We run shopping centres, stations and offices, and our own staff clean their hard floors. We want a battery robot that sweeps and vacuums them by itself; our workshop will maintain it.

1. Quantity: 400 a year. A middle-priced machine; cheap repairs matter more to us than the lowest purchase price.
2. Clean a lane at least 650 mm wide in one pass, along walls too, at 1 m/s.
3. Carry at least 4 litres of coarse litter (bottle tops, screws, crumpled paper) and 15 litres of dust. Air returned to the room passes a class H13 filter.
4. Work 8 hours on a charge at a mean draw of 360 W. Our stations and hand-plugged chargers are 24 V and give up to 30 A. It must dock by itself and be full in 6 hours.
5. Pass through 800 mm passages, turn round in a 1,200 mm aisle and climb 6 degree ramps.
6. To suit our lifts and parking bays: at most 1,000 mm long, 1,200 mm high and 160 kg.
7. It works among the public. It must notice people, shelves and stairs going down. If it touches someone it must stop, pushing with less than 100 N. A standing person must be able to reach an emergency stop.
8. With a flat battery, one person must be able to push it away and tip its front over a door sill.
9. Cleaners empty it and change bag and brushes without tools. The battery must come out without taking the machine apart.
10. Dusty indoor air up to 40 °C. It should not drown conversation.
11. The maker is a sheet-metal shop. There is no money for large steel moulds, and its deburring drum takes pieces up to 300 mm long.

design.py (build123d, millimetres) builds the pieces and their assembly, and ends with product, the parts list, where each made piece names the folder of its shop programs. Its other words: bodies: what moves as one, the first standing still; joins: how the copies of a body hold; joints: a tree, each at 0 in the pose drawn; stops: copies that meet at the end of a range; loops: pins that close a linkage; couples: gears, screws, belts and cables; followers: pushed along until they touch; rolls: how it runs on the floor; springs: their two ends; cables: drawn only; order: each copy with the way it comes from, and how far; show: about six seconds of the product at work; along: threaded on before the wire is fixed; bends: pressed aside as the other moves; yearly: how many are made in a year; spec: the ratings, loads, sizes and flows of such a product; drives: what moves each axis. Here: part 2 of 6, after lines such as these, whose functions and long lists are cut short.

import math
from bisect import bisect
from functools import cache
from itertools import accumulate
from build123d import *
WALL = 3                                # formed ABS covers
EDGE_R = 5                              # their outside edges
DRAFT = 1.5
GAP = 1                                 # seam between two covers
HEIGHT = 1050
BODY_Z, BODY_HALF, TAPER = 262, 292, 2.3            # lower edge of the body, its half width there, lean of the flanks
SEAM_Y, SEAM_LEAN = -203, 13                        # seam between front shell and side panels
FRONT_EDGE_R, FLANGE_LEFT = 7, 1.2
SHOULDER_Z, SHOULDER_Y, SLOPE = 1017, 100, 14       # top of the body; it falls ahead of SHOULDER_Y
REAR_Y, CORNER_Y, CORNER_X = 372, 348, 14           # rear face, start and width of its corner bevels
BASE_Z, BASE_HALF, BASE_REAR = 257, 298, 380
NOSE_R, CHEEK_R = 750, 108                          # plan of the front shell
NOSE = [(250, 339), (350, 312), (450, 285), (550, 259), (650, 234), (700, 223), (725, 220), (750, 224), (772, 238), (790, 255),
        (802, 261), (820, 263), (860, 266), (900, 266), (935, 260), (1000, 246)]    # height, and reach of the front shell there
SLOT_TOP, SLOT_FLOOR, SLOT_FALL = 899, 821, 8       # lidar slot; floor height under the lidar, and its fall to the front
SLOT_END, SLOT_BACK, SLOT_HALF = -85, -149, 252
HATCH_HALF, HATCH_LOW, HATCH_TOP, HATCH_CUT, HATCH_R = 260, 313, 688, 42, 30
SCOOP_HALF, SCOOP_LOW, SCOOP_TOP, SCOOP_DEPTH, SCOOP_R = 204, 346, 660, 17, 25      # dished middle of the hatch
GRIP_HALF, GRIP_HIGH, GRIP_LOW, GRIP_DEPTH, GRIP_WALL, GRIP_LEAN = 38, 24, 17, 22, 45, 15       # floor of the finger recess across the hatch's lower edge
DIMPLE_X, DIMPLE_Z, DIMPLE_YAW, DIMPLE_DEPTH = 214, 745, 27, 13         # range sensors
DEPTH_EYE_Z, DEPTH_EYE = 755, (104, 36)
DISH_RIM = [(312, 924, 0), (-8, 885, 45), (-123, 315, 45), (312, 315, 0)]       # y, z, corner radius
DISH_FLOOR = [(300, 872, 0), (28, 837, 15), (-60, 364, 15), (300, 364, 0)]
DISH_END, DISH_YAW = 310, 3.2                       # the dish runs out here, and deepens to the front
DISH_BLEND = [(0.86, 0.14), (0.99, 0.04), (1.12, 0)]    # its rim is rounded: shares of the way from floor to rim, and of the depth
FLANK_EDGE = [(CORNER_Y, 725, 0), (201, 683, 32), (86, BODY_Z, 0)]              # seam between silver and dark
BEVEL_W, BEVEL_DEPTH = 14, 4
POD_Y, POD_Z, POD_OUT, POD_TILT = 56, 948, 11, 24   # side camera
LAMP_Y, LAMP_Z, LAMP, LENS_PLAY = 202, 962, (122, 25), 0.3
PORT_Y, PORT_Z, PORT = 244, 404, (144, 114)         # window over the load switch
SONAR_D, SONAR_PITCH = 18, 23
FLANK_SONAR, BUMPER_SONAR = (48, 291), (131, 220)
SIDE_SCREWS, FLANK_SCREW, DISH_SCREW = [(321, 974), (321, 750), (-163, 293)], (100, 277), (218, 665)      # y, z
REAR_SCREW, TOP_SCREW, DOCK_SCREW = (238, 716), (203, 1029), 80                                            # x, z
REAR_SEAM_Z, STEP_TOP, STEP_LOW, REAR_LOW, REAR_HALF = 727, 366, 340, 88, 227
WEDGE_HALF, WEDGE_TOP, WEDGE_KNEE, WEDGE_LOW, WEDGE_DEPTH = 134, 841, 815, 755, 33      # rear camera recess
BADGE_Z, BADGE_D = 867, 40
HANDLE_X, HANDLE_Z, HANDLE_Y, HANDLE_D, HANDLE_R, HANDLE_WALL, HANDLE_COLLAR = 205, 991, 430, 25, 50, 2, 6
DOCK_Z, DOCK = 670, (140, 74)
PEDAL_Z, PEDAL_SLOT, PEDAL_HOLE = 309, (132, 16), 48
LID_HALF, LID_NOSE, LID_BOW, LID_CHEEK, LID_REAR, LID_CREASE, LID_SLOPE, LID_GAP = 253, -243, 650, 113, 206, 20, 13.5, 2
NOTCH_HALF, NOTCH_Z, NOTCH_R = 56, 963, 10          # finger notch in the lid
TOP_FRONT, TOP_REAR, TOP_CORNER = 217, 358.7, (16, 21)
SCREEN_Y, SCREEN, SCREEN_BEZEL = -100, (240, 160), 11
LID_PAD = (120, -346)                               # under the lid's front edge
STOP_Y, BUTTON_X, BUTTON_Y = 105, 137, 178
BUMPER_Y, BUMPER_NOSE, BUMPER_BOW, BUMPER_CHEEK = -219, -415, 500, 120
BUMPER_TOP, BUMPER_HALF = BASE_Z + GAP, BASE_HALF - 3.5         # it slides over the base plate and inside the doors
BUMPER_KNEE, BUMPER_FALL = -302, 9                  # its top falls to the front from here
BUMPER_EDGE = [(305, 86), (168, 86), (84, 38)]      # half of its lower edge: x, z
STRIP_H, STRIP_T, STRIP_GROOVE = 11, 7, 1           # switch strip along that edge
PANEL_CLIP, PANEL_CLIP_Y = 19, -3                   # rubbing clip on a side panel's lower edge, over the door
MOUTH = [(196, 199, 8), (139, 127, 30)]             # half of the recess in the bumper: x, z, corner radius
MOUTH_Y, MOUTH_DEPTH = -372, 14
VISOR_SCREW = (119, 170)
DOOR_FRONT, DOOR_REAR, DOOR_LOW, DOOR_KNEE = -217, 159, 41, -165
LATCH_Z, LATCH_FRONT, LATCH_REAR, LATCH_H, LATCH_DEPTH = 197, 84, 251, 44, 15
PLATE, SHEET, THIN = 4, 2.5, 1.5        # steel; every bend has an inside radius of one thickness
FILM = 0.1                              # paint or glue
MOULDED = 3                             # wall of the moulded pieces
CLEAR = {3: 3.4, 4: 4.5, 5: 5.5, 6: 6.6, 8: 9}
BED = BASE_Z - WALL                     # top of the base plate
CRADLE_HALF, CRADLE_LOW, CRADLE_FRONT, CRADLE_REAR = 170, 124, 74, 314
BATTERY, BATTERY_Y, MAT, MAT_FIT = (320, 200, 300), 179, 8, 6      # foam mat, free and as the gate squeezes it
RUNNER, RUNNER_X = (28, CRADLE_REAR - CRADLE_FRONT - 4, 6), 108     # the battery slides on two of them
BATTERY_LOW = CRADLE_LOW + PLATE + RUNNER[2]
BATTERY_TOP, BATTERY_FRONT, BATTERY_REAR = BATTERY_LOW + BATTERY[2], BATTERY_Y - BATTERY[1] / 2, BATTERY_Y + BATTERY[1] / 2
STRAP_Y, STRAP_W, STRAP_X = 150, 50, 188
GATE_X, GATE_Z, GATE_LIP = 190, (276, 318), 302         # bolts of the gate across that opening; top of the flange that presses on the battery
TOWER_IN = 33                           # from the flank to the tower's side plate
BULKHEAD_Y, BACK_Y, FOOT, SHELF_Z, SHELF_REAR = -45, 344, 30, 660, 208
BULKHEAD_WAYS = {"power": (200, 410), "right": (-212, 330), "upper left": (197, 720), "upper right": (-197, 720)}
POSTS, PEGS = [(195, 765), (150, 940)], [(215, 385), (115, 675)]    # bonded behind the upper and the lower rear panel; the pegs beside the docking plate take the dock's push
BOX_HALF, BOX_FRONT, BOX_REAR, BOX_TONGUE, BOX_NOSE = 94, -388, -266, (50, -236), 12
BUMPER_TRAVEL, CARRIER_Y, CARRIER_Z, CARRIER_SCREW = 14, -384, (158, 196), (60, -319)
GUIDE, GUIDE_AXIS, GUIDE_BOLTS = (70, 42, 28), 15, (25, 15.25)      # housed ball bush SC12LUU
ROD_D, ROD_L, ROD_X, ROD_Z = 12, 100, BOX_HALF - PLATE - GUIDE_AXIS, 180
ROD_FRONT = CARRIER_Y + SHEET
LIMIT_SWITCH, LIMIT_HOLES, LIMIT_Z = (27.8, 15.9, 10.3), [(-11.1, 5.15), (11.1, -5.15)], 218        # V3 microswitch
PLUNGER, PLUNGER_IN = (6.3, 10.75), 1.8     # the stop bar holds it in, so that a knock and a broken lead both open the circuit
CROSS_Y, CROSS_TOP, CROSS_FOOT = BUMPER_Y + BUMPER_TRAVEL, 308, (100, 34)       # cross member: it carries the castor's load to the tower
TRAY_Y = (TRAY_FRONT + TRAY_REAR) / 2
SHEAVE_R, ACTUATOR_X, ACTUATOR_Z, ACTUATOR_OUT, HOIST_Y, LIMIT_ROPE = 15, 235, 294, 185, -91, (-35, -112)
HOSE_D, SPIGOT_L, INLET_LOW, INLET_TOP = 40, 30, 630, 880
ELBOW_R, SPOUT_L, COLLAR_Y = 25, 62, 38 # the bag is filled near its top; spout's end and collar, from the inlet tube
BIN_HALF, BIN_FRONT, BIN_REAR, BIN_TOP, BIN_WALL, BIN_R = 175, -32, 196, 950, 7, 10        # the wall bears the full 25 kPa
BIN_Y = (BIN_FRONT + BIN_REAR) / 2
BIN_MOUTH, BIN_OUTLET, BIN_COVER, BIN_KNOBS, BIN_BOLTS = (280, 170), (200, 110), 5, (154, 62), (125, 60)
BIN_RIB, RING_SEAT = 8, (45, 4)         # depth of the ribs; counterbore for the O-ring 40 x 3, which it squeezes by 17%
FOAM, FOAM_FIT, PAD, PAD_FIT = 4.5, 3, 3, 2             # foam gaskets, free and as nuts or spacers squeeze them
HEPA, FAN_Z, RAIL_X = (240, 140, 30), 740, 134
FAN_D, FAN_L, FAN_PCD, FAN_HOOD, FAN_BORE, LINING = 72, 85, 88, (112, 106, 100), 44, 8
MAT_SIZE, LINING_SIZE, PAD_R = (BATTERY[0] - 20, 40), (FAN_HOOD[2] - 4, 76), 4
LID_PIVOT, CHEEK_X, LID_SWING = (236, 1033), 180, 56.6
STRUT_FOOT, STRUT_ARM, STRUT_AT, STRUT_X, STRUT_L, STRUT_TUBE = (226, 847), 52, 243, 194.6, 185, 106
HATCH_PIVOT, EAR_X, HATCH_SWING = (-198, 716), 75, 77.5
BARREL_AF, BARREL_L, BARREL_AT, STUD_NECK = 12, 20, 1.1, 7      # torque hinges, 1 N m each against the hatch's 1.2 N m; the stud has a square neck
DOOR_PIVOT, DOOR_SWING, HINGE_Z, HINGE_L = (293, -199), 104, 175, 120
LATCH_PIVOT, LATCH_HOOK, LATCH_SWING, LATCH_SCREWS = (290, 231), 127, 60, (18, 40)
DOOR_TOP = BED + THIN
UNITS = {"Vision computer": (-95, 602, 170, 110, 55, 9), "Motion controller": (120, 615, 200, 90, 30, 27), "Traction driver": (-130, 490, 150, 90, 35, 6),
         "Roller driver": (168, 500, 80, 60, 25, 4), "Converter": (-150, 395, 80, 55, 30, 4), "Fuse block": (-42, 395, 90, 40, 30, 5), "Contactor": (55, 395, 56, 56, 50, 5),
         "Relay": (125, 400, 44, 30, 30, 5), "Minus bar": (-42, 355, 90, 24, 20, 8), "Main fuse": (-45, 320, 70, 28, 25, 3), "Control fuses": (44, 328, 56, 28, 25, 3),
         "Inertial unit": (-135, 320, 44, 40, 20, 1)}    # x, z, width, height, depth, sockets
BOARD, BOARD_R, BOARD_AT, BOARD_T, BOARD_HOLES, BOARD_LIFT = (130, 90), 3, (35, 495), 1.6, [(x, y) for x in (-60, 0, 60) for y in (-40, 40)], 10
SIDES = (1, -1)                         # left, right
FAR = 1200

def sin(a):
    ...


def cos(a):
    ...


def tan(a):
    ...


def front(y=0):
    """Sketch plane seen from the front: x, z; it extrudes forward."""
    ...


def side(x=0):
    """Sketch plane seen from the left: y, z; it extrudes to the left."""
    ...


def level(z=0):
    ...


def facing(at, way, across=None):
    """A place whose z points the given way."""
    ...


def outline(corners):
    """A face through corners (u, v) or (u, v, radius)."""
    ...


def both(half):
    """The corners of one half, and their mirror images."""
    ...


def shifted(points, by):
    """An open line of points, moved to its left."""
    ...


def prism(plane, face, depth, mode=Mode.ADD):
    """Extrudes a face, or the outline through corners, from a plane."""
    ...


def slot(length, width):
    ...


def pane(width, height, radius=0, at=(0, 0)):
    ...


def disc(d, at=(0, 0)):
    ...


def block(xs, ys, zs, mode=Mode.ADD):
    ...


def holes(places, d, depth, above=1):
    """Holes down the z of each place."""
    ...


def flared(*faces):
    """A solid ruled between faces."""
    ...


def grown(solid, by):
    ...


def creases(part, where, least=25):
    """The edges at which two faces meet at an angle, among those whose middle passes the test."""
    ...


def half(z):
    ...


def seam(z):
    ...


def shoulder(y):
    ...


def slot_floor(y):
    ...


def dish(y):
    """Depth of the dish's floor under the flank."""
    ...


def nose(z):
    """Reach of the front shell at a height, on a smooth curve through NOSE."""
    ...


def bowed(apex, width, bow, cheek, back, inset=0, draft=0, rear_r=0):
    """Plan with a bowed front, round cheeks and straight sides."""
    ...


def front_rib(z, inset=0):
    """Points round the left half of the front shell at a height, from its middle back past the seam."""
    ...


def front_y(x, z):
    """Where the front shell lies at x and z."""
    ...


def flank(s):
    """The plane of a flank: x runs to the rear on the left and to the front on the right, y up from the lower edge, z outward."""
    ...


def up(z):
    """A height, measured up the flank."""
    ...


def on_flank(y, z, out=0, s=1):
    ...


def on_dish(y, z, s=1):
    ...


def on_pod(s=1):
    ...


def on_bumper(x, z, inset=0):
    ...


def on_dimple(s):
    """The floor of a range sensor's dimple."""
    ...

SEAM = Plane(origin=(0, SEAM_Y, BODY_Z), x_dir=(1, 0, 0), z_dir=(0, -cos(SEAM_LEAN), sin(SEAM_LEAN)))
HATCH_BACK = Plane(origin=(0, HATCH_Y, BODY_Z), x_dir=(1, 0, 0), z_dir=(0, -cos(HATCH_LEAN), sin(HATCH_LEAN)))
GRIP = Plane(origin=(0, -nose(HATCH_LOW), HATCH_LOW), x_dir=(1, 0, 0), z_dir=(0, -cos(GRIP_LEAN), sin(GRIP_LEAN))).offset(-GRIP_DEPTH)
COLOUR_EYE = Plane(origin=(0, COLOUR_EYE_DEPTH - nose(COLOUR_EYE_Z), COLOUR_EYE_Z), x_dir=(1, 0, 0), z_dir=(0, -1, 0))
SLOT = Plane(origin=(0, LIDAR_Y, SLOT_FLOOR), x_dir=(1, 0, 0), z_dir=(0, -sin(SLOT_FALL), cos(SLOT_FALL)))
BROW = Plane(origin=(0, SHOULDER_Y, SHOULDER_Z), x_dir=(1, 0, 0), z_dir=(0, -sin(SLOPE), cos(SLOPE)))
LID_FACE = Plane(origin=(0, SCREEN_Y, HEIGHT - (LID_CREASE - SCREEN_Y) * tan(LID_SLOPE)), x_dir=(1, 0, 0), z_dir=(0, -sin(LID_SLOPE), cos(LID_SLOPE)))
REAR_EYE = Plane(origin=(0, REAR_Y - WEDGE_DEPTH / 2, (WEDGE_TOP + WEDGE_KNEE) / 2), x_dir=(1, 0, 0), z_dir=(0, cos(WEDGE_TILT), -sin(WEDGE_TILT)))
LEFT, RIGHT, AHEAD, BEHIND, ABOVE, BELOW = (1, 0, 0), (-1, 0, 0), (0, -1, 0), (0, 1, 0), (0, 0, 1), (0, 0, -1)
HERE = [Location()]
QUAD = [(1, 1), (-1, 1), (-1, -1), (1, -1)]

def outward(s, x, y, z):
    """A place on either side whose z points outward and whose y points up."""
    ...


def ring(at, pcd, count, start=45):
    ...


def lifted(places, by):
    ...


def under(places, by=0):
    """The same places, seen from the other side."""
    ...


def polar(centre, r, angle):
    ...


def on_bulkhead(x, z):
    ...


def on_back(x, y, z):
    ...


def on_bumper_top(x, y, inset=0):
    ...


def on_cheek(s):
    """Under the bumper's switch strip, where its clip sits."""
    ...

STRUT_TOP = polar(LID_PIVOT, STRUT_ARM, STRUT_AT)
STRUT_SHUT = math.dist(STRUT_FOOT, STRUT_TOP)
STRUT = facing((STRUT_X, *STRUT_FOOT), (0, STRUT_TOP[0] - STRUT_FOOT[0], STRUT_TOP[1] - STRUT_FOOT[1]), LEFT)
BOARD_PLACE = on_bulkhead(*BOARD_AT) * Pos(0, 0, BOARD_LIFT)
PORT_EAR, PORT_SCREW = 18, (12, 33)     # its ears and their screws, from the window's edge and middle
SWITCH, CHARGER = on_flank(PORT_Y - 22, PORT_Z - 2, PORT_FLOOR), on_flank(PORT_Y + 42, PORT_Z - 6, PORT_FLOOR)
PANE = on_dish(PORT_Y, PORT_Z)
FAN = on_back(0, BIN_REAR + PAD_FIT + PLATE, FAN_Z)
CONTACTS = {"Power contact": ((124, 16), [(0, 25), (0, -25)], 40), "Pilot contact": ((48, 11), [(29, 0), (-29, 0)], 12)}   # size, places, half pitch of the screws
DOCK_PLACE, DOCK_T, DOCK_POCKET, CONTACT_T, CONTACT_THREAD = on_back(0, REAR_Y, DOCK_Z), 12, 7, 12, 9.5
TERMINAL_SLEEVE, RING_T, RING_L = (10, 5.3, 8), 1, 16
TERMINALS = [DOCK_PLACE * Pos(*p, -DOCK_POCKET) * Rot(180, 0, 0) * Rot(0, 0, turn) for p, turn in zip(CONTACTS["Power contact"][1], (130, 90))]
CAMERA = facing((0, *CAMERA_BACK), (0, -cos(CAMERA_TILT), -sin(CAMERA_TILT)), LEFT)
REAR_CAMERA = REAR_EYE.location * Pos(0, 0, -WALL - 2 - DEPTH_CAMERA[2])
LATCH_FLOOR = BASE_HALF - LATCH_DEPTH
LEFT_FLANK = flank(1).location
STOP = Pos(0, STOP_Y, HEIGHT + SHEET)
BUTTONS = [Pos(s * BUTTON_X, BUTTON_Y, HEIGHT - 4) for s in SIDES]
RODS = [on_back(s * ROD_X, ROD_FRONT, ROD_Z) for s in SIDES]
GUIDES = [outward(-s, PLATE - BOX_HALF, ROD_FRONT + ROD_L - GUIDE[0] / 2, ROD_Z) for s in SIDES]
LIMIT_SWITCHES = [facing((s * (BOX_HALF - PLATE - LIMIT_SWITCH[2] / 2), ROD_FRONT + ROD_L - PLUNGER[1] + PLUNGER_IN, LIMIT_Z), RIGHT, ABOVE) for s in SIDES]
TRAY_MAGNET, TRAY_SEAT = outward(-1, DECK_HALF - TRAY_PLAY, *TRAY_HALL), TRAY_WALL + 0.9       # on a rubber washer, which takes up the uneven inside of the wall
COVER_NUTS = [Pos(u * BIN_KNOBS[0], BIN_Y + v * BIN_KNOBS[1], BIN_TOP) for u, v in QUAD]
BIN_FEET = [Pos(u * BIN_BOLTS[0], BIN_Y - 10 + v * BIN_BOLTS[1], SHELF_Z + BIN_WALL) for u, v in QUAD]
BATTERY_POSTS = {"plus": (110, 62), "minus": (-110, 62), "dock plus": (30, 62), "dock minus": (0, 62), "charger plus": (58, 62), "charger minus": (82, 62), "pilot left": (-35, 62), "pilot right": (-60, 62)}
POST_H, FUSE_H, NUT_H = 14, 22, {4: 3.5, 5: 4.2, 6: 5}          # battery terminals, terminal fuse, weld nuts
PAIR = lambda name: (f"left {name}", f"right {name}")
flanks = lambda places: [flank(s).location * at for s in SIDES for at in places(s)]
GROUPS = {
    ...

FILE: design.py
    "actuator": ("Actuator", [facing((ACTUATOR_X, HOIST_Y, ACTUATOR_Z), RIGHT, ABOVE)]), "actuator rod": ("Actuator rod", [facing((ACTUATOR_X, HOIST_Y, ACTUATOR_Z), RIGHT, ABOVE)], "actuator rod"),
    "actuator bolt": ("Screw M6x35", [facing((ACTUATOR_X, HOIST_Y - 10 - PLATE, ACTUATOR_Z), AHEAD)]), "actuator nut": ("Lock nut M6", [facing((ACTUATOR_X, HOIST_Y + 10, ACTUATOR_Z), BEHIND)]),
    "sheave": ("Rope sheave", [on_back(SHEAVE_R, HOIST_Y - 9.9, ACTUATOR_Z - SHEAVE_R)], "sheave"), "sheave pin": ("Shoulder screw 8x16", [on_back(SHEAVE_R, HOIST_Y - 10, ACTUATOR_Z - SHEAVE_R)]),
    "rope keeper": ("Dowel 5x20", [on_back(SHEAVE_R, HOIST_Y - 10 - PLATE, ACTUATOR_Z - SHEAVE_R) * Pos(*polar((0, 0), SHEAVE_R + 5.2, 45))]),
    # battery and tower
    "runners": ("Battery runner", [Pos(s * RUNNER_X, (CRADLE_FRONT + CRADLE_REAR) / 2, CRADLE_LOW + PLATE) for s in SIDES]), "battery": ("Battery", [Pos(0, BATTERY_Y, BATTERY_LOW)]), "strap": ("Battery strap", HERE),
    "gate": ("Battery gate", HERE), "mat": ("Battery mat", [facing((0, BATTERY_REAR + MAT_FIT, GATE_LIP - 2 - MAT_SIZE[1] / 2), AHEAD, LEFT)]),
    "gate bolts": ("Screw M6x12", [on_back(s * GATE_X, BACK_Y + PLATE, z) for s in SIDES for z in GATE_Z]),
    "strap screws": ("Screw M6x16", [Pos(s * STRAP_X, STRAP_Y + v * 14, BED + PLATE) for s, v in QUAD]),
    "battery fuse": ("Terminal fuse", [Pos(0, BATTERY_Y, BATTERY_TOP + POST_H) * Pos(*BATTERY_POSTS["plus"])]),
    "bulkhead": ("Bulkhead", HERE), "back": ("Rear wall", HERE), "shelf": ("Shelf", HERE), "tower left": ("Tower side left", [LEFT_FLANK]), "tower right": ("Tower side right", [flank(-1).location]),
    "cheeks": ("Hinge cheek", [Pos(s * (CHEEK_X - PLATE / 2), 0, 0) for s in SIDES]), "inlet": ("Inlet tube", [Pos(0, TRAY_Y, INLET_LOW)]),
    "cross member": ("Cross member", HERE), "cross bolts": ("Screw M6x16", [Pos(s * (BOX_HALF - 16), CROSS_Y + 22, BED + PLATE) for s in SIDES]),
    "front bolts": ("Screw M6x16", [Pos(s * x, BULKHEAD_Y - 17, BED + PLATE) for s in SIDES for x in (BOX_HALF + 12, 180)]),
    "rear bolts": ("Screw M6x12", [Pos(s * x, BACK_Y - 19, BED + SHEET) for s in SIDES for x in (190, 232)]),
    "grommets": ("Large grommet", [on_bulkhead(*p) * Pos(0, 0, -PLATE) for p in BULKHEAD_WAYS.values()]),
    "sonar grommets": ("Sonar lead grommet", flanks(lambda s: [on_flank(*FLANK_SONAR, -TOWER_IN - SHEET, s)])),
    # dust container and fan
    "bin": ("Dust container", [Pos(0, BIN_Y, SHELF_Z)]), "inlet ring": ("Inlet O-ring", [Pos(0, TRAY_Y, SHELF_Z + RING_SEAT[1] / 2)]),
    "bin seals": ("Bonded seal", BIN_FEET), "bin screws": ("Screw M6x16", lifted(BIN_FEET, 1)),
    "cover nuts": ("Rivet nut M6", COVER_NUTS), "elbow": ("Inlet elbow", [Pos(0, TRAY_Y, INLET_TOP)]),
    "bin gasket": ("Container gasket", [Pos(0, BIN_Y, BIN_TOP)]), "bin cover": ("Container cover", [Pos(0, BIN_Y, BIN_TOP + FOAM_FIT)]),
    "bin knobs": ("Cover knob", lifted(COVER_NUTS, FOAM_FIT + BIN_COVER)),
    "bag": ("Dust bag", [Pos(0, TRAY_Y, INLET_TOP + ELBOW_R)]), "hepa": ("HEPA filter", [facing((0, BIN_REAR - BIN_WALL, SHELF_Z + BIN_WALL + HEPA[1] / 2), AHEAD, LEFT)]),
    "rails": ("Filter rail", [facing((s * RAIL_X, BIN_REAR - BIN_WALL, FAN_Z), AHEAD, (s, 0, 0)) for s in SIDES]),
    "rail screws": ("Screw M4x20", [FAN * Pos(u * RAIL_X, v * 45, 0) for u, v in QUAD]),
    "fan gasket": ("Fan plate gasket", [FAN * Pos(0, 0, -PLATE - PAD)]), "plate spacers": ("Spacer 4x2", [FAN * Pos(u * RAIL_X, v * 45, -PLATE - PAD_FIT) for u, v in QUAD]),
    "fan plate": ("Fan plate", [FAN * Pos(0, 0, -PLATE)]), "fan mount": ("Fan mount", [FAN]), "fan spacers": ("Spacer 4x2", ring(FAN, FAN_PCD, 4)), "fan": ("Suction fan", [FAN * Pos(0, 0, PAD_FIT)]),
    "fan screws": ("Screw M4x10", ring(FAN * Pos(0, 0, PAD_FIT + 4), FAN_PCD, 4)),
    "fan hood": ("Fan hood", [FAN]), "hood screws": ("Screw M4x6", [FAN * Pos(u * (FAN_HOOD[0] / 2 + 14), v * 30, THIN) for u, v in QUAD]),
    "fan foam": ("Fan foam", [FAN * facing((s * FAN_HOOD[0] / 2, 0, 58), (-s, 0, 0), BEHIND) for s in SIDES] + [FAN * facing((0, 0, FAN_HOOD[1]), BELOW, BEHIND)]),
    # electrics
    **{name: (name, [on_bulkhead(*unit[:2])]) for name, unit in UNITS.items()},
    "unit screws": ("Screw M4x8", [on_bulkhead(x + u * (w / 2 + 5), z + v * (h / 2 - 8) * (h > 50)) * Pos(0, 0, 3) for x, z, w, h, _, _ in UNITS.values() for u, v in (QUAD if h > 80 else QUAD[::2])]),
    "board": ("Driver board", [BOARD_PLACE]), "board posts": ("Standoff M3x10", [BOARD_PLACE * Pos(*p, -BOARD_LIFT) for p in BOARD_HOLES]),
    "board screws": ("Screw M3x6", [BOARD_PLACE * Pos(*p, BOARD_T) for p in BOARD_HOLES]),
    "lidar bracket": ("Lidar bracket", HERE), "lidar bracket screws": ("Screw M4x8", [on_bulkhead(u * 45, 807) * Pos(0, 0, SHEET) for u in (-1, 0, 1)]),
    "camera mount": ("Camera mount", [CAMERA]), "mount screws": ("Screw M4x12", [CAMERA * outward(s, EAR_X, v * 12, 11) for s in SIDES for v in SIDES]),
    "depth camera": ("Depth camera", [CAMERA]), "colour camera": ("Colour camera", [COLOUR_EYE.location * Pos(0, 0, FILM)]),
    "depth screws": ("Screw M3x6", under([CAMERA * Pos(u * 22.5, 0, 0) for u in SIDES], SHEET)),
    "rear camera": ("Depth camera", [REAR_CAMERA]), "rear bracket": ("Rear camera bracket", HERE), "rear camera screws": ("Screw M3x6", under([REAR_CAMERA * Pos(u * 22.5, 0, 0) for u in SIDES], SHEET)),
    "rear bracket screws": ("Screw M5x10", [facing((u * 22, BACK_Y - 2 * SHEET, 742), AHEAD) for u in SIDES]),
    "lidar": ("Lidar base", [SLOT.location]), "lidar head": ("Lidar head", [SLOT.location]), "lidar screws": ("Screw M5x16", under([SLOT.location * Pos(u * 30, 29, 0) for u in SIDES], WALL + SHEET)),
    "switch box": ("Switch box", [LEFT_FLANK]), "box screws": ("Screw M4x10", [LEFT_FLANK * on_flank(PORT_Y + u * (PORT[0] / 2 + PORT_SCREW[0]), PORT_Z + v * PORT_SCREW[1], MOULDED - TOWER_IN) for u, v in QUAD]),
    "switch": ("Load switch", [LEFT_FLANK * SWITCH]), "switch screws": ("Screw M4x30", [LEFT_FLANK * SWITCH * Pos(u * 28, v * 28, 22) for u, v in QUAD]),
    "switch nuts": ("Lock nut M4", under([LEFT_FLANK * SWITCH * Pos(u * 28, v * 28, 0) for u, v in QUAD], MOULDED)),
    "charger": ("Charging socket", [LEFT_FLANK * CHARGER]), "charger nut": ("Panel nut", under([LEFT_FLANK * CHARGER], MOULDED)),
    "box magnets": ("Magnet 8x3", [LEFT_FLANK * PANE * Pos(u * (PORT[0] / 2 - 8), u * (PORT[1] / 2 - 8), -9) for u in SIDES]),
    "pane": ("Switch window", [LEFT_FLANK * PANE * Pos(0, 0, -3)], "window"), "pane magnets": ("Magnet 8x3", [LEFT_FLANK * PANE * Pos(u * (PORT[0] / 2 - 8), u * (PORT[1] / 2 - 8), -6) for u in SIDES], "window"),
    # base covers
    "bumper": ("Bumper", HERE, "bumper"), "edge": ("Bumper switch strip", HERE, "bumper"), "bumper screws": ("Screw M5x12", [on_bumper_top(s * CARRIER_SCREW[0], CARRIER_SCREW[1]) for s in SIDES], "bumper"),
    "bumper sonars": ("Bumper sonar", [on_bumper(s * BUMPER_SONAR[0], BUMPER_SONAR[1], 0.5) for s in SIDES], "bumper"),
    "strip clips": ("Strip clip", [on_cheek(s) for s in SIDES], "bumper"),
    "visor": ("Bumper plate", HERE, "bumper"), "visor screws": ("Screw M4x12", [on_bumper(s * VISOR_SCREW[0], VISOR_SCREW[1], MOUTH_DEPTH - MOULDED) for s in SIDES], "bumper"),
    "carrier": ("Bumper carrier", HERE, "bumper"), "rods": ("Guide rod", RODS, "bumper"), "stop bar": ("Stop bar", [on_back(0, ROD_FRONT + ROD_L, ROD_Z)], "bumper"),
    "carrier screws": ("Screw M6x16", under(RODS, SHEET), "bumper"), "bar screws": ("Screw M6x16", lifted(RODS, ROD_L + PLATE), "bumper"), "bumper springs": ("Bumper spring", RODS),
    "guides": ("Guide block", GUIDES), "guide screws": ("Screw M5x12", under([p * Pos(u * GUIDE_BOLTS[0], v * GUIDE_BOLTS[1], 0) for p in GUIDES for u, v in QUAD], PLATE)),
    "limit switches": ("Bumper switch body", LIMIT_SWITCHES), "plungers": ("Bumper switch plunger", [p * facing((PLUNGER[0], PLUNGER[1] - PLUNGER_IN, 0), BEHIND) for p in LIMIT_SWITCHES], PAIR("bumper switch")),
    "limit screws": ("Screw M3x20", [outward(s, BOX_HALF, p.position.Y + v, LIMIT_Z + u) for s, p in zip(SIDES, LIMIT_SWITCHES) for u, v in LIMIT_HOLES]),
    "catch": ("Hatch catch", HERE), "catch screws": ("Screw M4x8", [facing((s * 30, CROSS_Y - SHEET, CROSS_TOP - 24), AHEAD) for s in SIDES]), "catch spacer": ("Spacer 5x3", [GRIP.location * Pos(0, -9, -2 * WALL)]),
    "left skirt": ("Skirt left", HERE), "right skirt": ("Skirt right", HERE), "skirt screws": ("Screw M4x6", [Pos(s * 262, y, DOOR_TOP) for s in SIDES for y in (185, 300)]),
    "skirt pockets": ("Skirt pocket", [facing((s * BASE_HALF, DOOR_REAR + GAP / 2, LATCH_Z), (s, 0, 0), BEHIND) for s in SIDES]),
    "left door": ("Door left", HERE, "left door"), "right door": ("Door right", HERE, "right door"),
    "door pockets": ("Door pocket", [facing((s * BASE_HALF, DOOR_REAR - GAP / 2, LATCH_Z), (s, 0, 0), AHEAD) for s in SIDES], PAIR("door")),
    "fixed leaves": ("Hinge fixed leaf", [facing((s * DOOR_PIVOT[0], DOOR_PIVOT[1], HINGE_Z), (0, 0, s), (s, 0, 0)) for s in SIDES]),

    "door leaves": ("Hinge door leaf", [facing((s * DOOR_PIVOT[0], DOOR_PIVOT[1], HINGE_Z), (0, 0, s), (s, 0, 0)) for s in SIDES], PAIR("door")),
    "hinge screws": ("Screw M5x10", [facing((s * 264, DOOR_PIVOT[1] + 2, HINGE_Z + v * 40), AHEAD) for s in SIDES for v in SIDES]),
    "latch bases": ("Latch base", [facing((s * LATCH_FLOOR, LATCH_PIVOT[1], LATCH_Z), (s, 0, 0), BEHIND) for s in SIDES]),
    "latch levers": ("Latch lever", [facing((s * LATCH_FLOOR, LATCH_PIVOT[1], LATCH_Z), (s, 0, 0), BEHIND) for s in SIDES], PAIR("latch")),
    "latch screws": ("Screw M4x6", under([outward(s, LATCH_FLOOR - MOULDED, LATCH_PIVOT[1] - y, LATCH_Z) for s in SIDES for y in LATCH_SCREWS])),
    "keepers": ("Latch keeper", [facing((s * LATCH_FLOOR, LATCH_HOOK, LATCH_Z), (s, 0, 0), BEHIND) for s in SIDES], PAIR("door")),
    "keeper screws": ("Tapping screw", [outward(s, LATCH_FLOOR + 2, LATCH_HOOK + y, LATCH_Z) for s in SIDES for y in (11, 21)], ("left door",) * 2 + ("right door",) * 2),
    # body covers
    "front": ("Front shell", [SEAM.location]), "brow screws": ("Screw M5x12", [BROW.location * Pos(s * 180, -182, 0) for s in SIDES]), "chin screw": ("Screw M5x16", [GRIP.location * Pos(0, -9, 0)]),
    "rangers": ("Range sensor", lifted([on_dimple(s) for s in SIDES], FILM)), "lid pads": ("Lid pad", under([BROW.location * Pos(s * LID_PAD[0], LID_PAD[1], 0) for s in SIDES])),
    "hatch": ("Front hatch", [HATCH_BACK.location], "hatch"), "left hinge": ("Hatch hinge left", HERE, "hatch"), "right hinge": ("Hatch hinge right", HERE, "hatch"), "hatch magnet": ("Magnet 15x3", [GRIP.location * Pos(0, 12, -2 * WALL)], "hatch"),
    "hatch pivots": ("Torque hinge stud", [outward(s, EAR_X, *HATCH_PIVOT) for s in SIDES]), "hatch barrels": ("Torque hinge barrel", [outward(s, EAR_X + BARREL_AT, *HATCH_PIVOT) for s in SIDES], "hatch"),
    "hatch washers": ("Washer M6", under([outward(s, EAR_X, *HATCH_PIVOT) for s in SIDES], SHEET)),
    "left panel": ("Side panel left", [LEFT_FLANK]), "right panel": ("Side panel right", [flank(-1).location]), "left flank": ("Flank left", [LEFT_FLANK]), "right flank": ("Flank right", [flank(-1).location]),
    "side posts": ("Standoff M5x30", flanks(lambda s: [on_flank(*p, -TOWER_IN, s) for p in (*SIDE_SCREWS, FLANK_SCREW)])),
    "side screws": ("Cover screw", flanks(lambda s: [on_flank(*p, 0, s) for p in (*SIDE_SCREWS, FLANK_SCREW)])),
    "dish spacers": ("Dish spacer", [flank(s).location * on_dish(*DISH_SCREW, s) * Rot(0, 0, 90 - 90 * s) for s in SIDES]), "dish screws": ("Cover screw M5x35", flanks(lambda s: lifted([on_dish(*DISH_SCREW, s)], FILM))),
    "side cameras": ("Side camera", flanks(lambda s: [on_pod(s)])), "flank sonars": ("Flank sonar", flanks(lambda s: [on_flank(*FLANK_SONAR, 0, s)])),
    "lamps": ("Lamp board", flanks(lambda s: [on_flank(LAMP_Y, LAMP_Z, -WALL, s)])), "lenses": ("Lamp lens", flanks(lambda s: [on_flank(LAMP_Y, LAMP_Z, -WALL, s)])),
    "panel clips": ("Panel clip", flanks(lambda s: [on_flank(PANEL_CLIP_Y, BODY_Z, 0, s)])),
    "rear upper": ("Upper rear panel", HERE), "rear lower": ("Lower rear panel", HERE),
    "upper posts": ("Cover post", [on_back(s * x, BACK_Y, z) for s in SIDES for x, z in POSTS]), "post screws": ("Screw M5x16", [facing((s * x, BACK_Y - SHEET, z), AHEAD) for s in SIDES for x, z in POSTS]),
    "pegs": ("Cover peg", [on_back(s * x, BACK_Y, z) for x, z in PEGS for s in SIDES]), "peg grommets": ("Sonar lead grommet", [on_back(s * x, BACK_Y - SHEET, z) for x, z in PEGS for s in SIDES]),
    "rear posts": ("Standoff M5x25", [on_back(s * REAR_SCREW[0], BACK_Y, REAR_SCREW[1]) for s in SIDES]), "rear screws": ("Cover screw", [on_back(s * REAR_SCREW[0], REAR_Y, REAR_SCREW[1]) for s in SIDES]),
    "dock": ("Docking plate", [DOCK_PLACE]), "dock screws": ("Cover screw M5x20", [on_back(s * DOCK_SCREW, REAR_Y, DOCK_Z) for s in SIDES]),
    **{name: (name, [DOCK_PLACE * Pos(*p, -DOCK_POCKET) for p in places]) for name, (_, places, _) in CONTACTS.items()},
    "contact screws": ("Screw M4x12", under([DOCK_PLACE * Pos(x + u * pitch, y, 0) for _, places, pitch in CONTACTS.values() for x, y in places for u in SIDES], DOCK_T)),
    "terminal sleeves": ("Copper sleeve", TERMINALS), "terminal rings": ("Ring terminal", lifted(TERMINALS, TERMINAL_SLEEVE[2])), "terminal screws": ("Screw M5x16", lifted(TERMINALS, TERMINAL_SLEEVE[2] + RING_T)),
    "handle": ("Handle", [Pos(0, BACK_Y, HANDLE_Z)]), "handle plugs": ("Handle plug", [on_back(s * HANDLE_X, BACK_Y, HANDLE_Z) for s in SIDES]),
    "rosettes": ("Handle rosette", [on_back(s * HANDLE_X, REAR_Y, HANDLE_Z) for s in SIDES]), "handle bolts": ("Screw M8x20", [facing((s * HANDLE_X, BACK_Y - SHEET - 2, HANDLE_Z), AHEAD) for s in SIDES]),
    "handle washers": ("Large washer", [facing((s * HANDLE_X, BACK_Y - SHEET, HANDLE_Z), AHEAD) for s in SIDES]),
    "top": ("Rear top", HERE), "top posts": ("Standoff M5x12", [on_back(s * TOP_SCREW[0], BACK_Y, TOP_SCREW[1]) for s in SIDES]),
    "top screws": ("Cover screw", [on_back(s * TOP_SCREW[0], TOP_REAR + (HEIGHT - TOP_SCREW[1] + 5) * tan(DRAFT), TOP_SCREW[1]) for s in SIDES]),
    # lid
    "lid": ("Lid", HERE, "lid"), "lid frame": ("Lid frame", HERE, "lid"), "lid grip": ("Lid grip", HERE, "lid"), "screen": ("Touchscreen", [LID_FACE.location], "lid"),
    "lid bushes": ("Bush 8", [outward(-s, -CHEEK_X - 1.5, *LID_PIVOT) for s in SIDES], "lid"), "lid pivots": ("Shoulder screw 8x10", [outward(s, CHEEK_X, *LID_PIVOT) for s in SIDES]),
    "stop disc": ("Stop disc", [Pos(0, STOP_Y, HEIGHT)], "lid"), "stop": ("Stop button body", [STOP], "lid"), "stop head": ("Stop button head", [STOP], "stop button"),
    "key": ("Key switch", BUTTONS[:1], "lid"), "mode": ("Mode button", BUTTONS[1:], "lid"), "lid nuts": ("Panel nut", under([STOP], SHEET + WALL + PLATE) + under(BUTTONS, WALL), "lid"),
    "strut rod": ("Gas spring rod", [STRUT], "strut rod"), "strut tube": ("Gas spring tube", [STRUT * Pos(0, 0, STRUT_SHUT)], "strut tube"),
    "foot sleeve": ("Sleeve 6x10", [outward(1, CHEEK_X, *STRUT_FOOT)]), "foot pin": ("Shoulder screw 6x20", [outward(1, CHEEK_X, *STRUT_FOOT)]),
    "top sleeve": ("Sleeve 6x6", [outward(1, CHEEK_X + 1.5 + PLATE, *STRUT_TOP)], "lid"), "top pin": ("Shoulder screw 6x12", [outward(1, CHEEK_X + 1.5 + PLATE, *STRUT_TOP)], "lid"),
}

# Nuts, by the group of their screws: the piece, and how far it lies under the head or shoulder.
DISH_GRIP = FILM + (TOWER_IN + SHEET - dish(DISH_SCREW[0])) / cos(DISH_YAW) + 4.5 * tan(DISH_YAW)
VISOR_GRIP = MOULDED + WALL + 0.03
NUTS = {
    **{name: ("Weld nut M6", 2 * PLATE) for name in ("front bolts", "cross bolts", "strap screws", "cover knob")}, **{name: ("Weld nut M6", SHEET + PLATE) for name in ("rear bolts", "gate bolts", "tip bolts")},
    "castor bolts": ("Weld nut M6", 3 + PLATE), "bracket screws": ("Weld nut M6", 1.6 + 2 * PLATE), "pedal pins": ("Weld nut M6", PLATE),
    "bumper screws": ("Weld nut M5", WALL + SHEET), "visor screws": ("Weld nut M4", VISOR_GRIP), "hinge screws": ("Weld nut M5", 1.5 + PLATE),
    "deck eyes": ("Weld nut M6", 0), "bin screws": ("Weld nut M6", 1 + BIN_WALL + SHEET), "brow screws": ("Weld nut M5", WALL + PLATE),
    **{name: ("Weld nut M5", SHEET) for name in ("side posts", "rear posts", "top posts")}, "dish screws": ("Weld nut M5", DISH_GRIP), "box screws": ("Weld nut M4", MOULDED + SHEET),
    "rear bracket screws": ("Weld nut M5", 2 * SHEET), "rail screws": ("Weld nut M4", PLATE + PAD_FIT + BIN_WALL + THIN),
    **{name: ("Lock nut M6", PLATE) for name in ("frame pivots", "deck pivots", "lid pivots", "sheave pin")}, "hatch pivots": ("Lock nut M6", SHEET + 1.6),
    "foot pin": ("Nut M5", PLATE), "top pin": ("Nut M5", PLATE), "chin screw": ("Lock nut M5", 2 * WALL + SHEET), "dock screws": ("Lock nut M5", DOCK_T),
    "mount screws": ("Lock nut M4", 2 * SHEET), "magnet screw": ("Lock nut M3", TRAY_SEAT + 3), "limit screws": ("Lock nut M3", PLATE + LIMIT_SWITCH[2])}
nuts = lambda *groups: [f"nuts of {name}" for name in groups]
GROUPS.update({nuts(name)[0]: (piece, under(GROUPS[name][1], grip), *GROUPS[name][2:]) for name, (piece, grip) in NUTS.items()})


def at(*groups):
    return [place for name in groups for place in GROUPS[name][1]]


def places(piece):
    return at(*(name for name, group in GROUPS.items() if group[0] == piece))


def pair(place):
    return [place * Pos(u * SONAR_PITCH / 2, 0, 0) for u in SIDES]


LIDAR_PLUG = SLOT.location * Pos(0, 32, 0)
FRONT_HOLES = [(at("brow screws", "chin screw") + under(at("lidar screws"), WALL + SHEET), CLEAR[5]), ([LIDAR_PLUG], 14), ([COLOUR_EYE.location], 11), ([on_dimple(s) for s in SIDES], 12)]
SIDE_HOLES = [([on_flank(*p) for p in SIDE_SCREWS], 6), (pair(on_flank(*FLANK_SONAR)), SONAR_D), ([on_pod()], 16)]
FLANK_HOLES = [([on_flank(*FLANK_SCREW), on_dish(*DISH_SCREW)], 6)]
REAR_HOLES = [(at("rear screws", "dock screws"), 6)]
LID_HOLES = [([STOP * Pos(0, 0, -SHEET), *BUTTONS], 22.5)]
TOP_HOLES = [(at("top screws"), 6)]
BUMPER_HOLES = [(at("bumper screws"), 6), ([p for place in at("bumper sonars") for p in pair(place)], SONAR_D), (lifted(at("visor screws"), -MOULDED), CLEAR[4])]


# ================================================================ covers
# Each has a form: its outside at t = 0 and its inside at t = WALL, both running on past the trimmed edges.
def seen(plane, x, z):
    """A point of the front shell, seen square to a plane."""
    at = plane.to_local_coords(Vector(x, front_y(x, z), z))
    return at.X, at.Y


def hatch_line(plane, grow=0):
    x, top, low, r, cut = HATCH_HALF + grow, HATCH_TOP + 2 * grow, HATCH_LOW - 2.5 * grow, HATCH_R + grow, HATCH_CUT
    arcs = [[(x - r, top), (x - r + r * sin(45), top - r + r * sin(45)), (x, top - r)], [(x, low + cut + 10), (x - 2, low + cut + 1), (x - 7, low + cut - 7)],
            [(x - cut + 6, low + 6), (x - cut - 1, low + 1.5), (x - cut - 9, low)]]
    arcs = [[(r - x, top), (0, top), (x - r, top)], *arcs, [(x - cut - 9, low), (0, low), (cut + 9 - x, low)], *([(-u, z) for u, z in arc[::-1]] for arc in arcs[::-1])]
    arcs = [[seen(plane, *p) for p in arc] for arc in arcs]
    lines = [Edge.make_line(a[-1], b[0]) for a, b in zip(arcs, arcs[1:]) if math.dist(a[-1], b[0]) > 0.01]
    return Face(Wire([*(Edge.make_three_point_arc(*arc) for arc in arcs), *lines]))


def depth_eye_line():
    return Pos(0, seen(SEAM, 0, DEPTH_EYE_Z)[1]) * slot(*DEPTH_EYE)


def flange_line(inset=0):
    # What is left of the flange stands a little proud along the seam
    top = SEAM.offset(GAP / 2).intersect(BROW).position.Z - FLANGE_LEFT / 2 - inset
    corners = ((BODY_Z - 50, 0, 0), (HATCH_TOP, -0.4, 0), (DEPTH_EYE_Z, 0.4, 0), (top, 0.4, FRONT_EDGE_R - inset))
    return outline(both([(half(z) + FLANGE_LEFT + more - inset, (z - BODY_Z) / cos(SEAM_LEAN), r) for z, more, r in corners]))


@cache
def front_loft(t):
    ribs, gauge = [], front_rib(DIMPLE_Z)
    runs = [math.dist(a, b) for a, b in zip(gauge, gauge[1:])]
    steps = [0, *accumulate(runs[::-1] + runs)]
    for z in [*range(NOSE[0][0], 650, 50), *range(650, 740, 18), *range(740, 824, 7), *range(824, NOSE[-1][0] + 1, 22)]:
        rib = front_rib(z, t)
        points = [(-x, y, z) for x, y, _ in rib[:0:-1]] + rib
        ribs.append(Wire([Edge.make_spline(points, parameters=steps), Edge.make_line(points[-1], points[0])]))
    return Solid.make_loft(ribs)


def grip_recess(t):
    def section(spread):
        corners = [(0, -GRIP_LOW), (GRIP_HALF - 8, -GRIP_LOW, 8 + spread), (GRIP_HALF, 0, 20 + spread), (GRIP_HALF - 12, GRIP_HIGH, 8 + spread), (0, GRIP_HIGH)]
        return outline(both(shifted(corners, -spread)[1:-1]))
    spread, deep = t * tan(GRIP_WALL / 2), 2 * GRIP_DEPTH
    return flared(GRIP.offset(-t).location * section(spread), GRIP.offset(deep - t).location * section(spread + deep / tan(GRIP_WALL)))


def grip_rim(part, t):
    return creases(part, lambda p: abs(p.X) < 2 * GRIP_HALF and BODY_Z < p.Z < SCOOP_LOW + 20 and GRIP.to_local_coords(p).Z > 1 - t, 38)


@cache
def front_form(t):
    with BuildPart() as form:
        add(front_loft(t))
        split(bisect_by=BROW.offset(-t), keep=Keep.BOTTOM)
        with BuildPart(mode=Mode.SUBTRACT) as recess:       # lidar slot, round a bowed back wall
            lip = -NOSE[0][1]
            prism(side(-BASE_HALF), [(lip, slot_floor(lip) - t / cos(SLOT_FALL)), (SLOT_END + t - 8, slot_floor(SLOT_END + t - 8) - t / cos(SLOT_FALL), 16 + t), (SLOT_END + t + 3, SLOT_TOP - 2 + t, 8 + t),
                                     (lip, SLOT_TOP - 2 + t + (SLOT_END - lip) * tan(DRAFT))], 2 * BASE_HALF)
            prism(level(BODY_Z), bowed(SLOT_BACK, SLOT_HALF, 1200, 60, 0, t), HEIGHT, Mode.SUBTRACT)
            fillet(creases(recess.part, lambda p: abs(p.X) < SLOT_HALF + 1 and p.Y > SLOT_BACK - 1), 4 + t)
        skin = form.faces().filter_by(GeomType.BSPLINE).sort_by(SortBy.AREA)[-1]
        fillet([e for e in skin.edges() if (e @ 0.5).Z > DIMPLE_Z and (e @ 0.5).Y < seam((e @ 0.5).Z) - 10], FRONT_EDGE_R - t)
        for s in SIDES:                         # dimples of the range sensors
            add(on_dimple(s) * grown(flared(disc(16), Pos(0, -47, 44) * Face(Wire([Edge.make_ellipse(100, 78)]))), t), mode=Mode.SUBTRACT)
        add(COLOUR_EYE.location * grown(flared(pane(16, 14, 3), Pos(0, -4, 13) * pane(60, 38, 12)), t), mode=Mode.SUBTRACT)
        add(grip_recess(t), mode=Mode.SUBTRACT)
        fillet(grip_rim(form.part, t), EDGE_R - t)
    return form.part


@cache
def hatch_form(t):
    def rib(y, z):
        sag = NOSE_R - math.sqrt(NOSE_R ** 2 - SCOOP_HALF ** 2) + t / 25
        a, b = (SCOOP_HALF, y + sag), (BASE_HALF, y + sag - 8)
        return Pos(0, 0, z) * Face(Wire([Edge.make_three_point_arc((-a[0], a[1]), (0, y), a), *Wire.make_polygon([a, b, (b[0], y - 60), (-b[0], y - 60), (-b[0], b[1]), (-a[0], a[1])], close=False).edges()]))
    with BuildPart() as form:
        add(front_loft(t))
        scoop = [(depth - nose(z), z) for z, depth in ((SCOOP_LOW - 26, -5), (SCOOP_LOW, SCOOP_DEPTH), (SCOOP_TOP + 20, -2))]
        with BuildPart(mode=Mode.SUBTRACT) as hollow:
            add(flared(*(rib(*p) for p in shifted(scoop, -t))))
            floor = lambda p: SCOOP_LOW - 20 < p.Z < SCOOP_TOP and abs(p.X) < BASE_HALF - 5 and p.Y > -nose(p.Z) - 10
            fillet(creases(hollow.part, floor, 10), SCOOP_R + t)
        add(grip_recess(t), mode=Mode.SUBTRACT)
        fillet(grip_rim(form.part, t), EDGE_R - t)
    return form.part


@cache
def make_front_shell():
    with BuildPart() as shell:
        add(front_form(0))
        add(flared(*(SEAM.offset(GAP / 2 + rise).location * flange_line(inset) for rise, inset in ((0, 0), (WALL, 0), (WALL + 1.5, 3.5)))))
        add(front_form(WALL), mode=Mode.SUBTRACT)
        split(bisect_by=SEAM.offset(GAP / 2))
        prism(SEAM, pane(FAR, 20, 0, (0, flange_line().bounding_box().max.Y)) - flange_line(), WALL, Mode.SUBTRACT)
        split(bisect_by=level(BODY_Z))
        prism(SEAM, hatch_line(SEAM, GAP), FAR, Mode.SUBTRACT)
        prism(SEAM, depth_eye_line(), FAR, Mode.SUBTRACT)
        for places, d in FRONT_HOLES:
            holes(places, d, WALL + 4, 4)
    return Part([SEAM.to_local_coords(shell.part.solid())])


def make_hatch():
    with BuildPart() as hatch:
        add(hatch_form(0))
        add(hatch_form(WALL), mode=Mode.SUBTRACT)
        prism(HATCH_BACK, hatch_line(HATCH_BACK), FAR, Mode.INTERSECT)
    return Part([HATCH_BACK.to_local_coords(hatch.part.solid())])


def up_flank(corners):
    return [(c[0], up(c[1]), *c[2:]) for c in corners]


def dish_ring(out, deep):
    """A section of the dish, part of the way out to its rim and at a part of its depth."""
    corners = [[a + (b - a) * out for a, b in zip(*ends)] for ends in zip(DISH_FLOOR, DISH_RIM)]
    end = corners[0][0] + DISH_END - DISH_FLOOR[0][0]
    return Pos(end, 0, 0) * Rot(0, -DISH_YAW * deep, 0) * Pos(-end, 0, 0) * outline(up_flank(corners))


@cache
def flank_form(t):
    """The whole flank with its dish, in the plane of the flank."""
    with BuildPart() as form:
        block((SEAM_Y - 20, REAR_Y), (-20, HEIGHT), (-40, -t))
        for top in (level(SHOULDER_Z), BROW):
            split(bisect_by=Plane(LEFT_FLANK.inverse() * top.offset(-t).location), keep=Keep.BOTTOM)
        fillet([e for e in form.edges().group_by(Axis.Z)[-1] if min(v.Y for v in e.vertices()) > 0], EDGE_R - t)
        floor, *rim = [Pos(0, 0, -t) * dish_ring(*shares) for shares in ((0, 1), *DISH_BLEND)]
        add(flared(floor, rim[0]), mode=Mode.SUBTRACT)
        loft(rim, mode=Mode.SUBTRACT)
    return form.part


def flank_depth(y, z):
    return dish(y) * min(max((z - DISH_RIM[-1][1]) / (DISH_FLOOR[-1][1] - DISH_RIM[-1][1]), 0), 1)


@cache
def side_form(t):
    (y0, z0, _), (y1, z1, r), (y2, z2, _) = FLANK_EDGE
    down = lambda z: (y2 + (y1 - y2) * (z - z2) / (z1 - z2), z)
    along = lambda y: (y, z1 + (z0 - z1) * (y - y1) / (y0 - y1))
    path = [along(REAR_Y + 5), along(DISH_END), along(y1 + 0.6 * r), (y1 + 0.12 * r, z1 - 0.12 * r), down(z1 - 0.6 * r), down(DISH_FLOOR[-1][1]), down(DISH_RIM[-1][1]), down(BODY_Z - 30)]
    fall = BEVEL_DEPTH / BEVEL_W
    ribs = []
    for inner, outer in zip(shifted(path, -BEVEL_W - 4), shifted(path, 8)):
        a, b = Vector(inner[0], up(inner[1]), 4 * fall - flank_depth(*inner) - t), Vector(outer[0], up(outer[1]), -(BEVEL_W + 8) * fall - flank_depth(*outer) - t)
        c = b + (b - a) * 0.5 + Vector(0, 0, 22)
        ribs.append(Face(Wire.make_polygon([a, b, c])))
    with BuildPart() as form:
        add(flank_form(t))
        add(flared(*ribs), mode=Mode.SUBTRACT)
        scoop = on_flank(POD_Y, POD_Z - 16, -t)     # clears the camera's view down
        add(flared(scoop * Pos(0, 2, -4) * pane(36 + t / 3, 12 + t / 3, 4), scoop * Pos(0, 0, 1) * pane(60 + t / 3, 42 + t / 3, 10)), mode=Mode.SUBTRACT)
        add(grown(flared(on_flank(POD_Y, POD_Z + 2, -8 - WALL) * pane(61, 57, 10), on_pod() * Pos(0, 0, -WALL) * pane(31, 25, 5)), WALL - t))
    return form.part


def side_line():
    return outline(up_flank([*shifted(FLANK_EDGE[:2], -GAP / 2)[:1], (FLANK_EDGE[1][0] - GAP / 2, FLANK_EDGE[1][1] + GAP / 2, FLANK_EDGE[1][2]), (FLANK_EDGE[2][0] - GAP / 2, BODY_Z),
                             (SEAM_Y + GAP / 2, BODY_Z), (seam(HEIGHT) + GAP / 2, HEIGHT), (CORNER_Y - GAP / 2, HEIGHT)]))


def flank_line():
    (_, z0, _), (y1, z1, r), (y2, _, _) = FLANK_EDGE
    return outline(up_flank([(CORNER_Y - GAP / 2, z0 - GAP / 2), (y1 + GAP / 2, z1 - GAP / 2, r), (y2 + GAP / 2, BODY_Z), (CORNER_Y - GAP / 2, BODY_Z)]))


def lamp_line(grow=0):
    return on_flank(LAMP_Y, LAMP_Z) * slot(LAMP[0] + 2 * grow, LAMP[1] + 2 * grow)


def port_line():
    return on_flank(PORT_Y, PORT_Z) * pane(PORT[0] + 2 * GAP, PORT[1] + 2 * GAP, 6)


SIDE_DEPTH = 26                         # the top flange, under the lid


@cache
def make_side_panel_left():
    with BuildPart() as panel:
        add(side_form(0))
        add(side_form(WALL), mode=Mode.SUBTRACT)
        prism(level(-SIDE_DEPTH), side_line(), 2 * SIDE_DEPTH, Mode.INTERSECT)
        prism(level(-10), lamp_line(LENS_PLAY), 20, Mode.SUBTRACT)
        for places, d in SIDE_HOLES:
            holes(places, d, WALL + 2, 2)
    return panel.part


def make_side_panel_right():
    with BuildPart() as panel:
        add(mirror(make_side_panel_left(), Plane.YZ, mode=Mode.PRIVATE))
    return panel.part


@cache
def plain_flank():
    # The dark rear cover is one back and two flanks, so that each draws from its tool
    with BuildPart() as panel:
        add(flank_form(0))
        add(flank_form(WALL), mode=Mode.SUBTRACT)
        prism(level(-SIDE_DEPTH), flank_line(), 2 * SIDE_DEPTH, Mode.INTERSECT)
        for places, d in FLANK_HOLES:
            holes(places, d, WALL + 2, 2)
    return panel.part


def make_flank_left():
    with BuildPart() as panel:
        add(plain_flank())
        prism(level(-SIDE_DEPTH), port_line(), 2 * SIDE_DEPTH, Mode.SUBTRACT)
    return panel.part


def make_flank_right():
    with BuildPart() as panel:
        add(mirror(plain_flank(), Plane.YZ, mode=Mode.PRIVATE))
    return panel.part


def rear_rib(z, y, t, corner=CORNER_X, sunk=0):
    """Plan of the rear face and its corner bevels at a height."""
    rise = corner / (y - CORNER_Y)
    line = shifted([(half(z) + 25 * rise, CORNER_Y - 25), (half(z) - corner, y), (0, y)], t + sunk)
    x = line[1][0] + (line[1][1] - CORNER_Y + 25) * rise
    return Pos(0, 0, z) * outline(both([(x, CORNER_Y - 25), (*line[1], 8 - t)]))


@cache
def rear_upper_form(t):
    with BuildPart() as form:
        add(flared(rear_rib(REAR_SEAM_Z - BEVEL_W, REAR_Y, t, sunk=2 * BEVEL_DEPTH), rear_rib(REAR_SEAM_Z + BEVEL_W, REAR_Y, t), rear_rib(HEIGHT, REAR_Y, t)))
        split(bisect_by=Plane(origin=(0, CORNER_Y, SHOULDER_Z - t), z_dir=(0, sin(DRAFT), cos(DRAFT))), keep=Keep.BOTTOM)
        fillet([e for e in form.faces().sort_by(Axis.Z)[-1].edges() if e.center().Y > CORNER_Y - 20], EDGE_R - t)
        with BuildPart(mode=Mode.SUBTRACT) as wedge:
            knee, top, low = Vector(REAR_Y - WEDGE_DEPTH, WEDGE_KNEE), Vector(REAR_Y, WEDGE_TOP), Vector(REAR_Y, WEDGE_LOW)
            line = shifted([tuple(p)[:2] for p in (low + (low - knee) * 0.4, knee, top + (top - knee) * 0.4)], t)
            prism(side(-BODY_HALF), [line[0], (*line[1], 5 + t), line[2]], 2 * BODY_HALF)
            prism(level(REAR_SEAM_Z - 20), both([(WEDGE_HALF + 1.3 * t + 24, REAR_Y + 30), (WEDGE_HALF + 1.3 * t - 36, REAR_Y - 45)]), 200, Mode.INTERSECT)
        fillet(creases(form.part, lambda p: WEDGE_LOW + 5 < p.Z < WEDGE_TOP + 10 and abs(p.X) < WEDGE_HALF + 20 and p.Y > REAR_Y - t - 0.1, 40), EDGE_R - t)
        back = Plane(origin=(0, REAR_Y, BADGE_Z), z_dir=(0, 1, 0)).location
        add(back * grown(flared(Pos(0, 0, -2.5) * disc(BADGE_D - 8), Pos(0, 0, 1) * disc(BADGE_D + 3)), t), mode=Mode.SUBTRACT)
    return form.part


def rear_eye_line():
    return Pos(0, REAR_EYE.origin.Z) * slot(92, 14)


def handle_line(s):
    return disc(HANDLE_D + 1, (s * HANDLE_X, HANDLE_Z))


def make_rear_upper():
    with BuildPart() as panel:
        add(rear_upper_form(0))
        add(rear_upper_form(WALL), mode=Mode.SUBTRACT)
        block((-FAR, FAR), (CORNER_Y - 60, CORNER_Y), (WEDGE_TOP + 20, FAR), Mode.SUBTRACT)
        for s in SIDES:
            block((s * (WEDGE_HALF + 40), s * FAR), (CORNER_Y - 60, CORNER_Y), (0, FAR), Mode.SUBTRACT)
        split(bisect_by=level(REAR_SEAM_Z))
        prism(front(BASE_REAR), rear_eye_line(), 60, Mode.SUBTRACT)
        for s in SIDES:
            prism(front(BASE_REAR), handle_line(s), 20, Mode.SUBTRACT)
    return panel.part


@cache
def rear_lower_form(t):
    with BuildPart() as form:
        add(flared(rear_rib(REAR_LOW - 20, BASE_REAR, t, 17), rear_rib(STEP_LOW, BASE_REAR, t, 15), rear_rib(STEP_TOP, REAR_Y, t), rear_rib(REAR_SEAM_Z + 20, REAR_Y, t)))
    return form.part


def rear_lower_line():
    return outline(both([(BASE_HALF, REAR_SEAM_Z - GAP), (BASE_HALF, BODY_Z), (REAR_HALF - GAP, BODY_Z, 4.5), (REAR_HALF - GAP, REAR_LOW)]))


def pedal_line():
    with BuildSketch() as line:
        with Locations((0, PEDAL_Z)):
            RectangleRounded(*PEDAL_SLOT, 5)
            Circle(PEDAL_HOLE / 2)
    return line.face()


def dock_line(grow=0):
    return pane(DOCK[0] + 2 * grow, DOCK[1] + 2 * grow, 8 + grow, (0, DOCK_Z))


def make_rear_lower():
    with BuildPart() as panel:
        add(rear_lower_form(0))
        add(rear_lower_form(WALL), mode=Mode.SUBTRACT)
        for places, d in REAR_HOLES:
            holes(places, d, WALL + 2, 2)
        prism(front(CORNER_Y), rear_lower_line(), -60, Mode.INTERSECT)
        for line in (pedal_line(), dock_line(GAP)):
            prism(front(CORNER_Y), line, -60, Mode.SUBTRACT)
    return panel.part


def lid_plan(z, t):
    drop = HEIGHT - z
    return Pos(0, 0, z) * bowed(LID_NOSE - (drop - 65) * tan(6), LID_HALF + drop * tan(DRAFT), LID_BOW, LID_CHEEK, LID_REAR - t + drop * tan(DRAFT) - 1, t, rear_r=9 - t)


def lid_rim():
    """The line of the lid's lower edge: y, z."""
    return [(y, shoulder(y) + LID_GAP) for y in (LID_NOSE - 60, SHOULDER_Y, TOP_REAR)]


@cache
def lid_form(t):
    with BuildPart() as form:
        add(flared(lid_plan(HEIGHT - 150, t), lid_plan(HEIGHT + 10, t)))
        top = shifted([(-FAR / 3, HEIGHT - (LID_CREASE + FAR / 3) * tan(LID_SLOPE)), (LID_CREASE, HEIGHT, 60 - t), (FAR / 3, HEIGHT)], -t)
        prism(side(-BASE_HALF), [*top, (FAR / 3, FAR), (-FAR / 3, FAR)], 2 * BASE_HALF, Mode.SUBTRACT)
        fillet(creases(form.part, lambda p: p.Z > HEIGHT - 100), EDGE_R - t)
        for s in SIDES:                         # dishes round the key switch and the mode button
            add(Pos(s * BUTTON_X, BUTTON_Y, HEIGHT) * grown(flared(Pos(0, 0, -4) * disc(26), Pos(0, 0, 1) * disc(41)), t), mode=Mode.SUBTRACT)
    return form.part


def screen_line():
    return pane(SCREEN[0] + GAP, (SCREEN[1] + 2 * GAP) * cos(LID_SLOPE), 4.5, (0, SCREEN_Y + 0.4))

def make_lid():
    with BuildPart() as lid:
        add(lid_form(0))
        add(lid_form(WALL), mode=Mode.SUBTRACT)
        prism(side(-BASE_HALF), [*lid_rim(), (TOP_REAR, 0), (lid_rim()[0][0], 0)], 2 * BASE_HALF, Mode.SUBTRACT)
        prism(level(HEIGHT - 70), screen_line(), 80, Mode.SUBTRACT)
        prism(front(LID_NOSE + 20), pane(2 * NOTCH_HALF, 100, NOTCH_R, (0, NOTCH_Z - 50)), 50, Mode.SUBTRACT)
        for places, d in LID_HOLES:
            holes(places, d, WALL + 2, 2)
    return lid.part


@cache
def top_form(t):
    def plan(z):
        inset = t - (HEIGHT - z) * tan(DRAFT)
        line = shifted([(0, TOP_FRONT + 1), (LID_HALF, TOP_FRONT + 1, 9 - inset), (LID_HALF, TOP_REAR - TOP_CORNER[1], 9 - inset), (LID_HALF - TOP_CORNER[0], TOP_REAR, 9 - inset), (0, TOP_REAR)], inset)
        return Pos(0, 0, z) * outline(both(line[1:-1]))
    with BuildPart() as form:
        add(flared(plan(SHOULDER_Z - 15), plan(HEIGHT - t)))
        fillet(form.faces().sort_by(Axis.Z)[-1].edges(), EDGE_R - t)
    return form.part


def make_rear_top():
    with BuildPart() as top:
        add(top_form(0))
        add(top_form(WALL), mode=Mode.SUBTRACT)
        split(bisect_by=level(SHOULDER_Z + LID_GAP))
        for places, d in TOP_HOLES:
            holes(places, d, WALL + 2, 2)
    return top.part


BUMPER_SEAM = Plane(origin=(0, BUMPER_Y, BUMPER_TOP), z_dir=(0, -cos(DRAFT), sin(DRAFT)))


def bumper_plan(inset=0, back=BUMPER_Y + 20):
    return bowed(BUMPER_NOSE, BUMPER_HALF, BUMPER_BOW, BUMPER_CHEEK, back, inset, DRAFT)


def bumper_edge(rise=0):
    """The line of the bumper's lower edge, from its right to its left: x, z, radius."""
    (x0, z0), (x1, z1), (x2, z2) = BUMPER_EDGE
    return shifted(both([(x0, z0), (x1, z1, 40 + rise), (x2, z2, 40 - rise)][::-1])[3:] + [(x2, z2, 40 - rise), (x1, z1, 40 + rise), (x0, z0)], rise)


def mouth_floor(out=0):
    """The bowed floor of the bumper's recess, as a solid behind it."""
    return Pos(0, BUMPER_NOSE + BUMPER_BOW) * Rot(0, 0, 90) * Solid.make_cylinder(BUMPER_BOW - MOUTH_DEPTH + out, BASE_Z)


@cache
def bumper_form(t):
    with BuildPart() as form:
        prism(level(BUMPER_EDGE[-1][1] - 10), bumper_plan(t), BASE_Z)
        top = shifted([(BUMPER_KNEE - 150, BUMPER_TOP - 150 * tan(BUMPER_FALL)), (BUMPER_KNEE, BUMPER_TOP, 60 - t), (BUMPER_Y + 40, BUMPER_TOP)], -t)
        prism(side(-FAR / 2), [*top, (top[-1][0], FAR), (top[0][0], FAR)], FAR, Mode.SUBTRACT)
        fillet(creases(form.part, lambda p: p.Z > BASE_Z - 30 and p.Y < BUMPER_Y + 15), EDGE_R - t)
        with BuildPart(mode=Mode.SUBTRACT):     # the recess has a bowed floor and flat wings
            def mouth(y, grow):
                (xa, za, ra), (xb, zb, rb) = MOUTH
                line = shifted([(0, za), (xa, za, ra + grow), (xb, zb, rb + grow), (0, zb)], grow)
                return front(y).location * outline(both(line[1:-1]))
            add(flared(mouth(MOUTH_Y + t, t - 4), mouth(BUMPER_NOSE - 5, t + 1)))
            add(mouth_floor(-t), mode=Mode.SUBTRACT)
        fillet(creases(form.part, lambda p: MOUTH[1][1] - 10 < p.Z < MOUTH[0][1] + 10 and math.dist((p.X, p.Y), (0, BUMPER_NOSE + BUMPER_BOW)) > BUMPER_BOW - t - 0.1 and p.Y < MOUTH_Y + t, 50), EDGE_R - t)
    return form.part


def make_bumper():
    with BuildPart() as bumper:
        add(bumper_form(0))
        add(bumper_form(WALL), mode=Mode.SUBTRACT)
        edge = bumper_edge(STRIP_H)
        prism(front(BUMPER_Y), [*edge, (edge[-1][0], FAR), (edge[0][0], FAR)], FAR / 4, Mode.INTERSECT)
        split(bisect_by=BUMPER_SEAM)
        for places, d in BUMPER_HOLES:
            holes(places, d, WALL + 2, 2)
    return bumper.part


# ================================================================ folded and cut sheet
def strip(line, t):
    """The section of a folded sheet that lies to the left of a line."""
    other, bends = shifted(line, t), [0]
    for a, b, c in zip(line, line[1:], line[2:]):
        bends.append(1 if (b[0] - a[0]) * (c[1] - b[1]) > (b[1] - a[1]) * (c[0] - b[0]) else -1)
    radii = [{0: (0, 0), 1: (2 * t, t), -1: (t, 2 * t)}[k] for k in bends + [0]]
    return outline([(*p, r[0]) for p, r in zip(line, radii)] + [(*p, r[1]) for p, r in zip(other, radii)][::-1])


def mirrored(part):
    with BuildPart() as other:
        add(mirror(part, Plane.YZ, mode=Mode.PRIVATE))
    return other.part
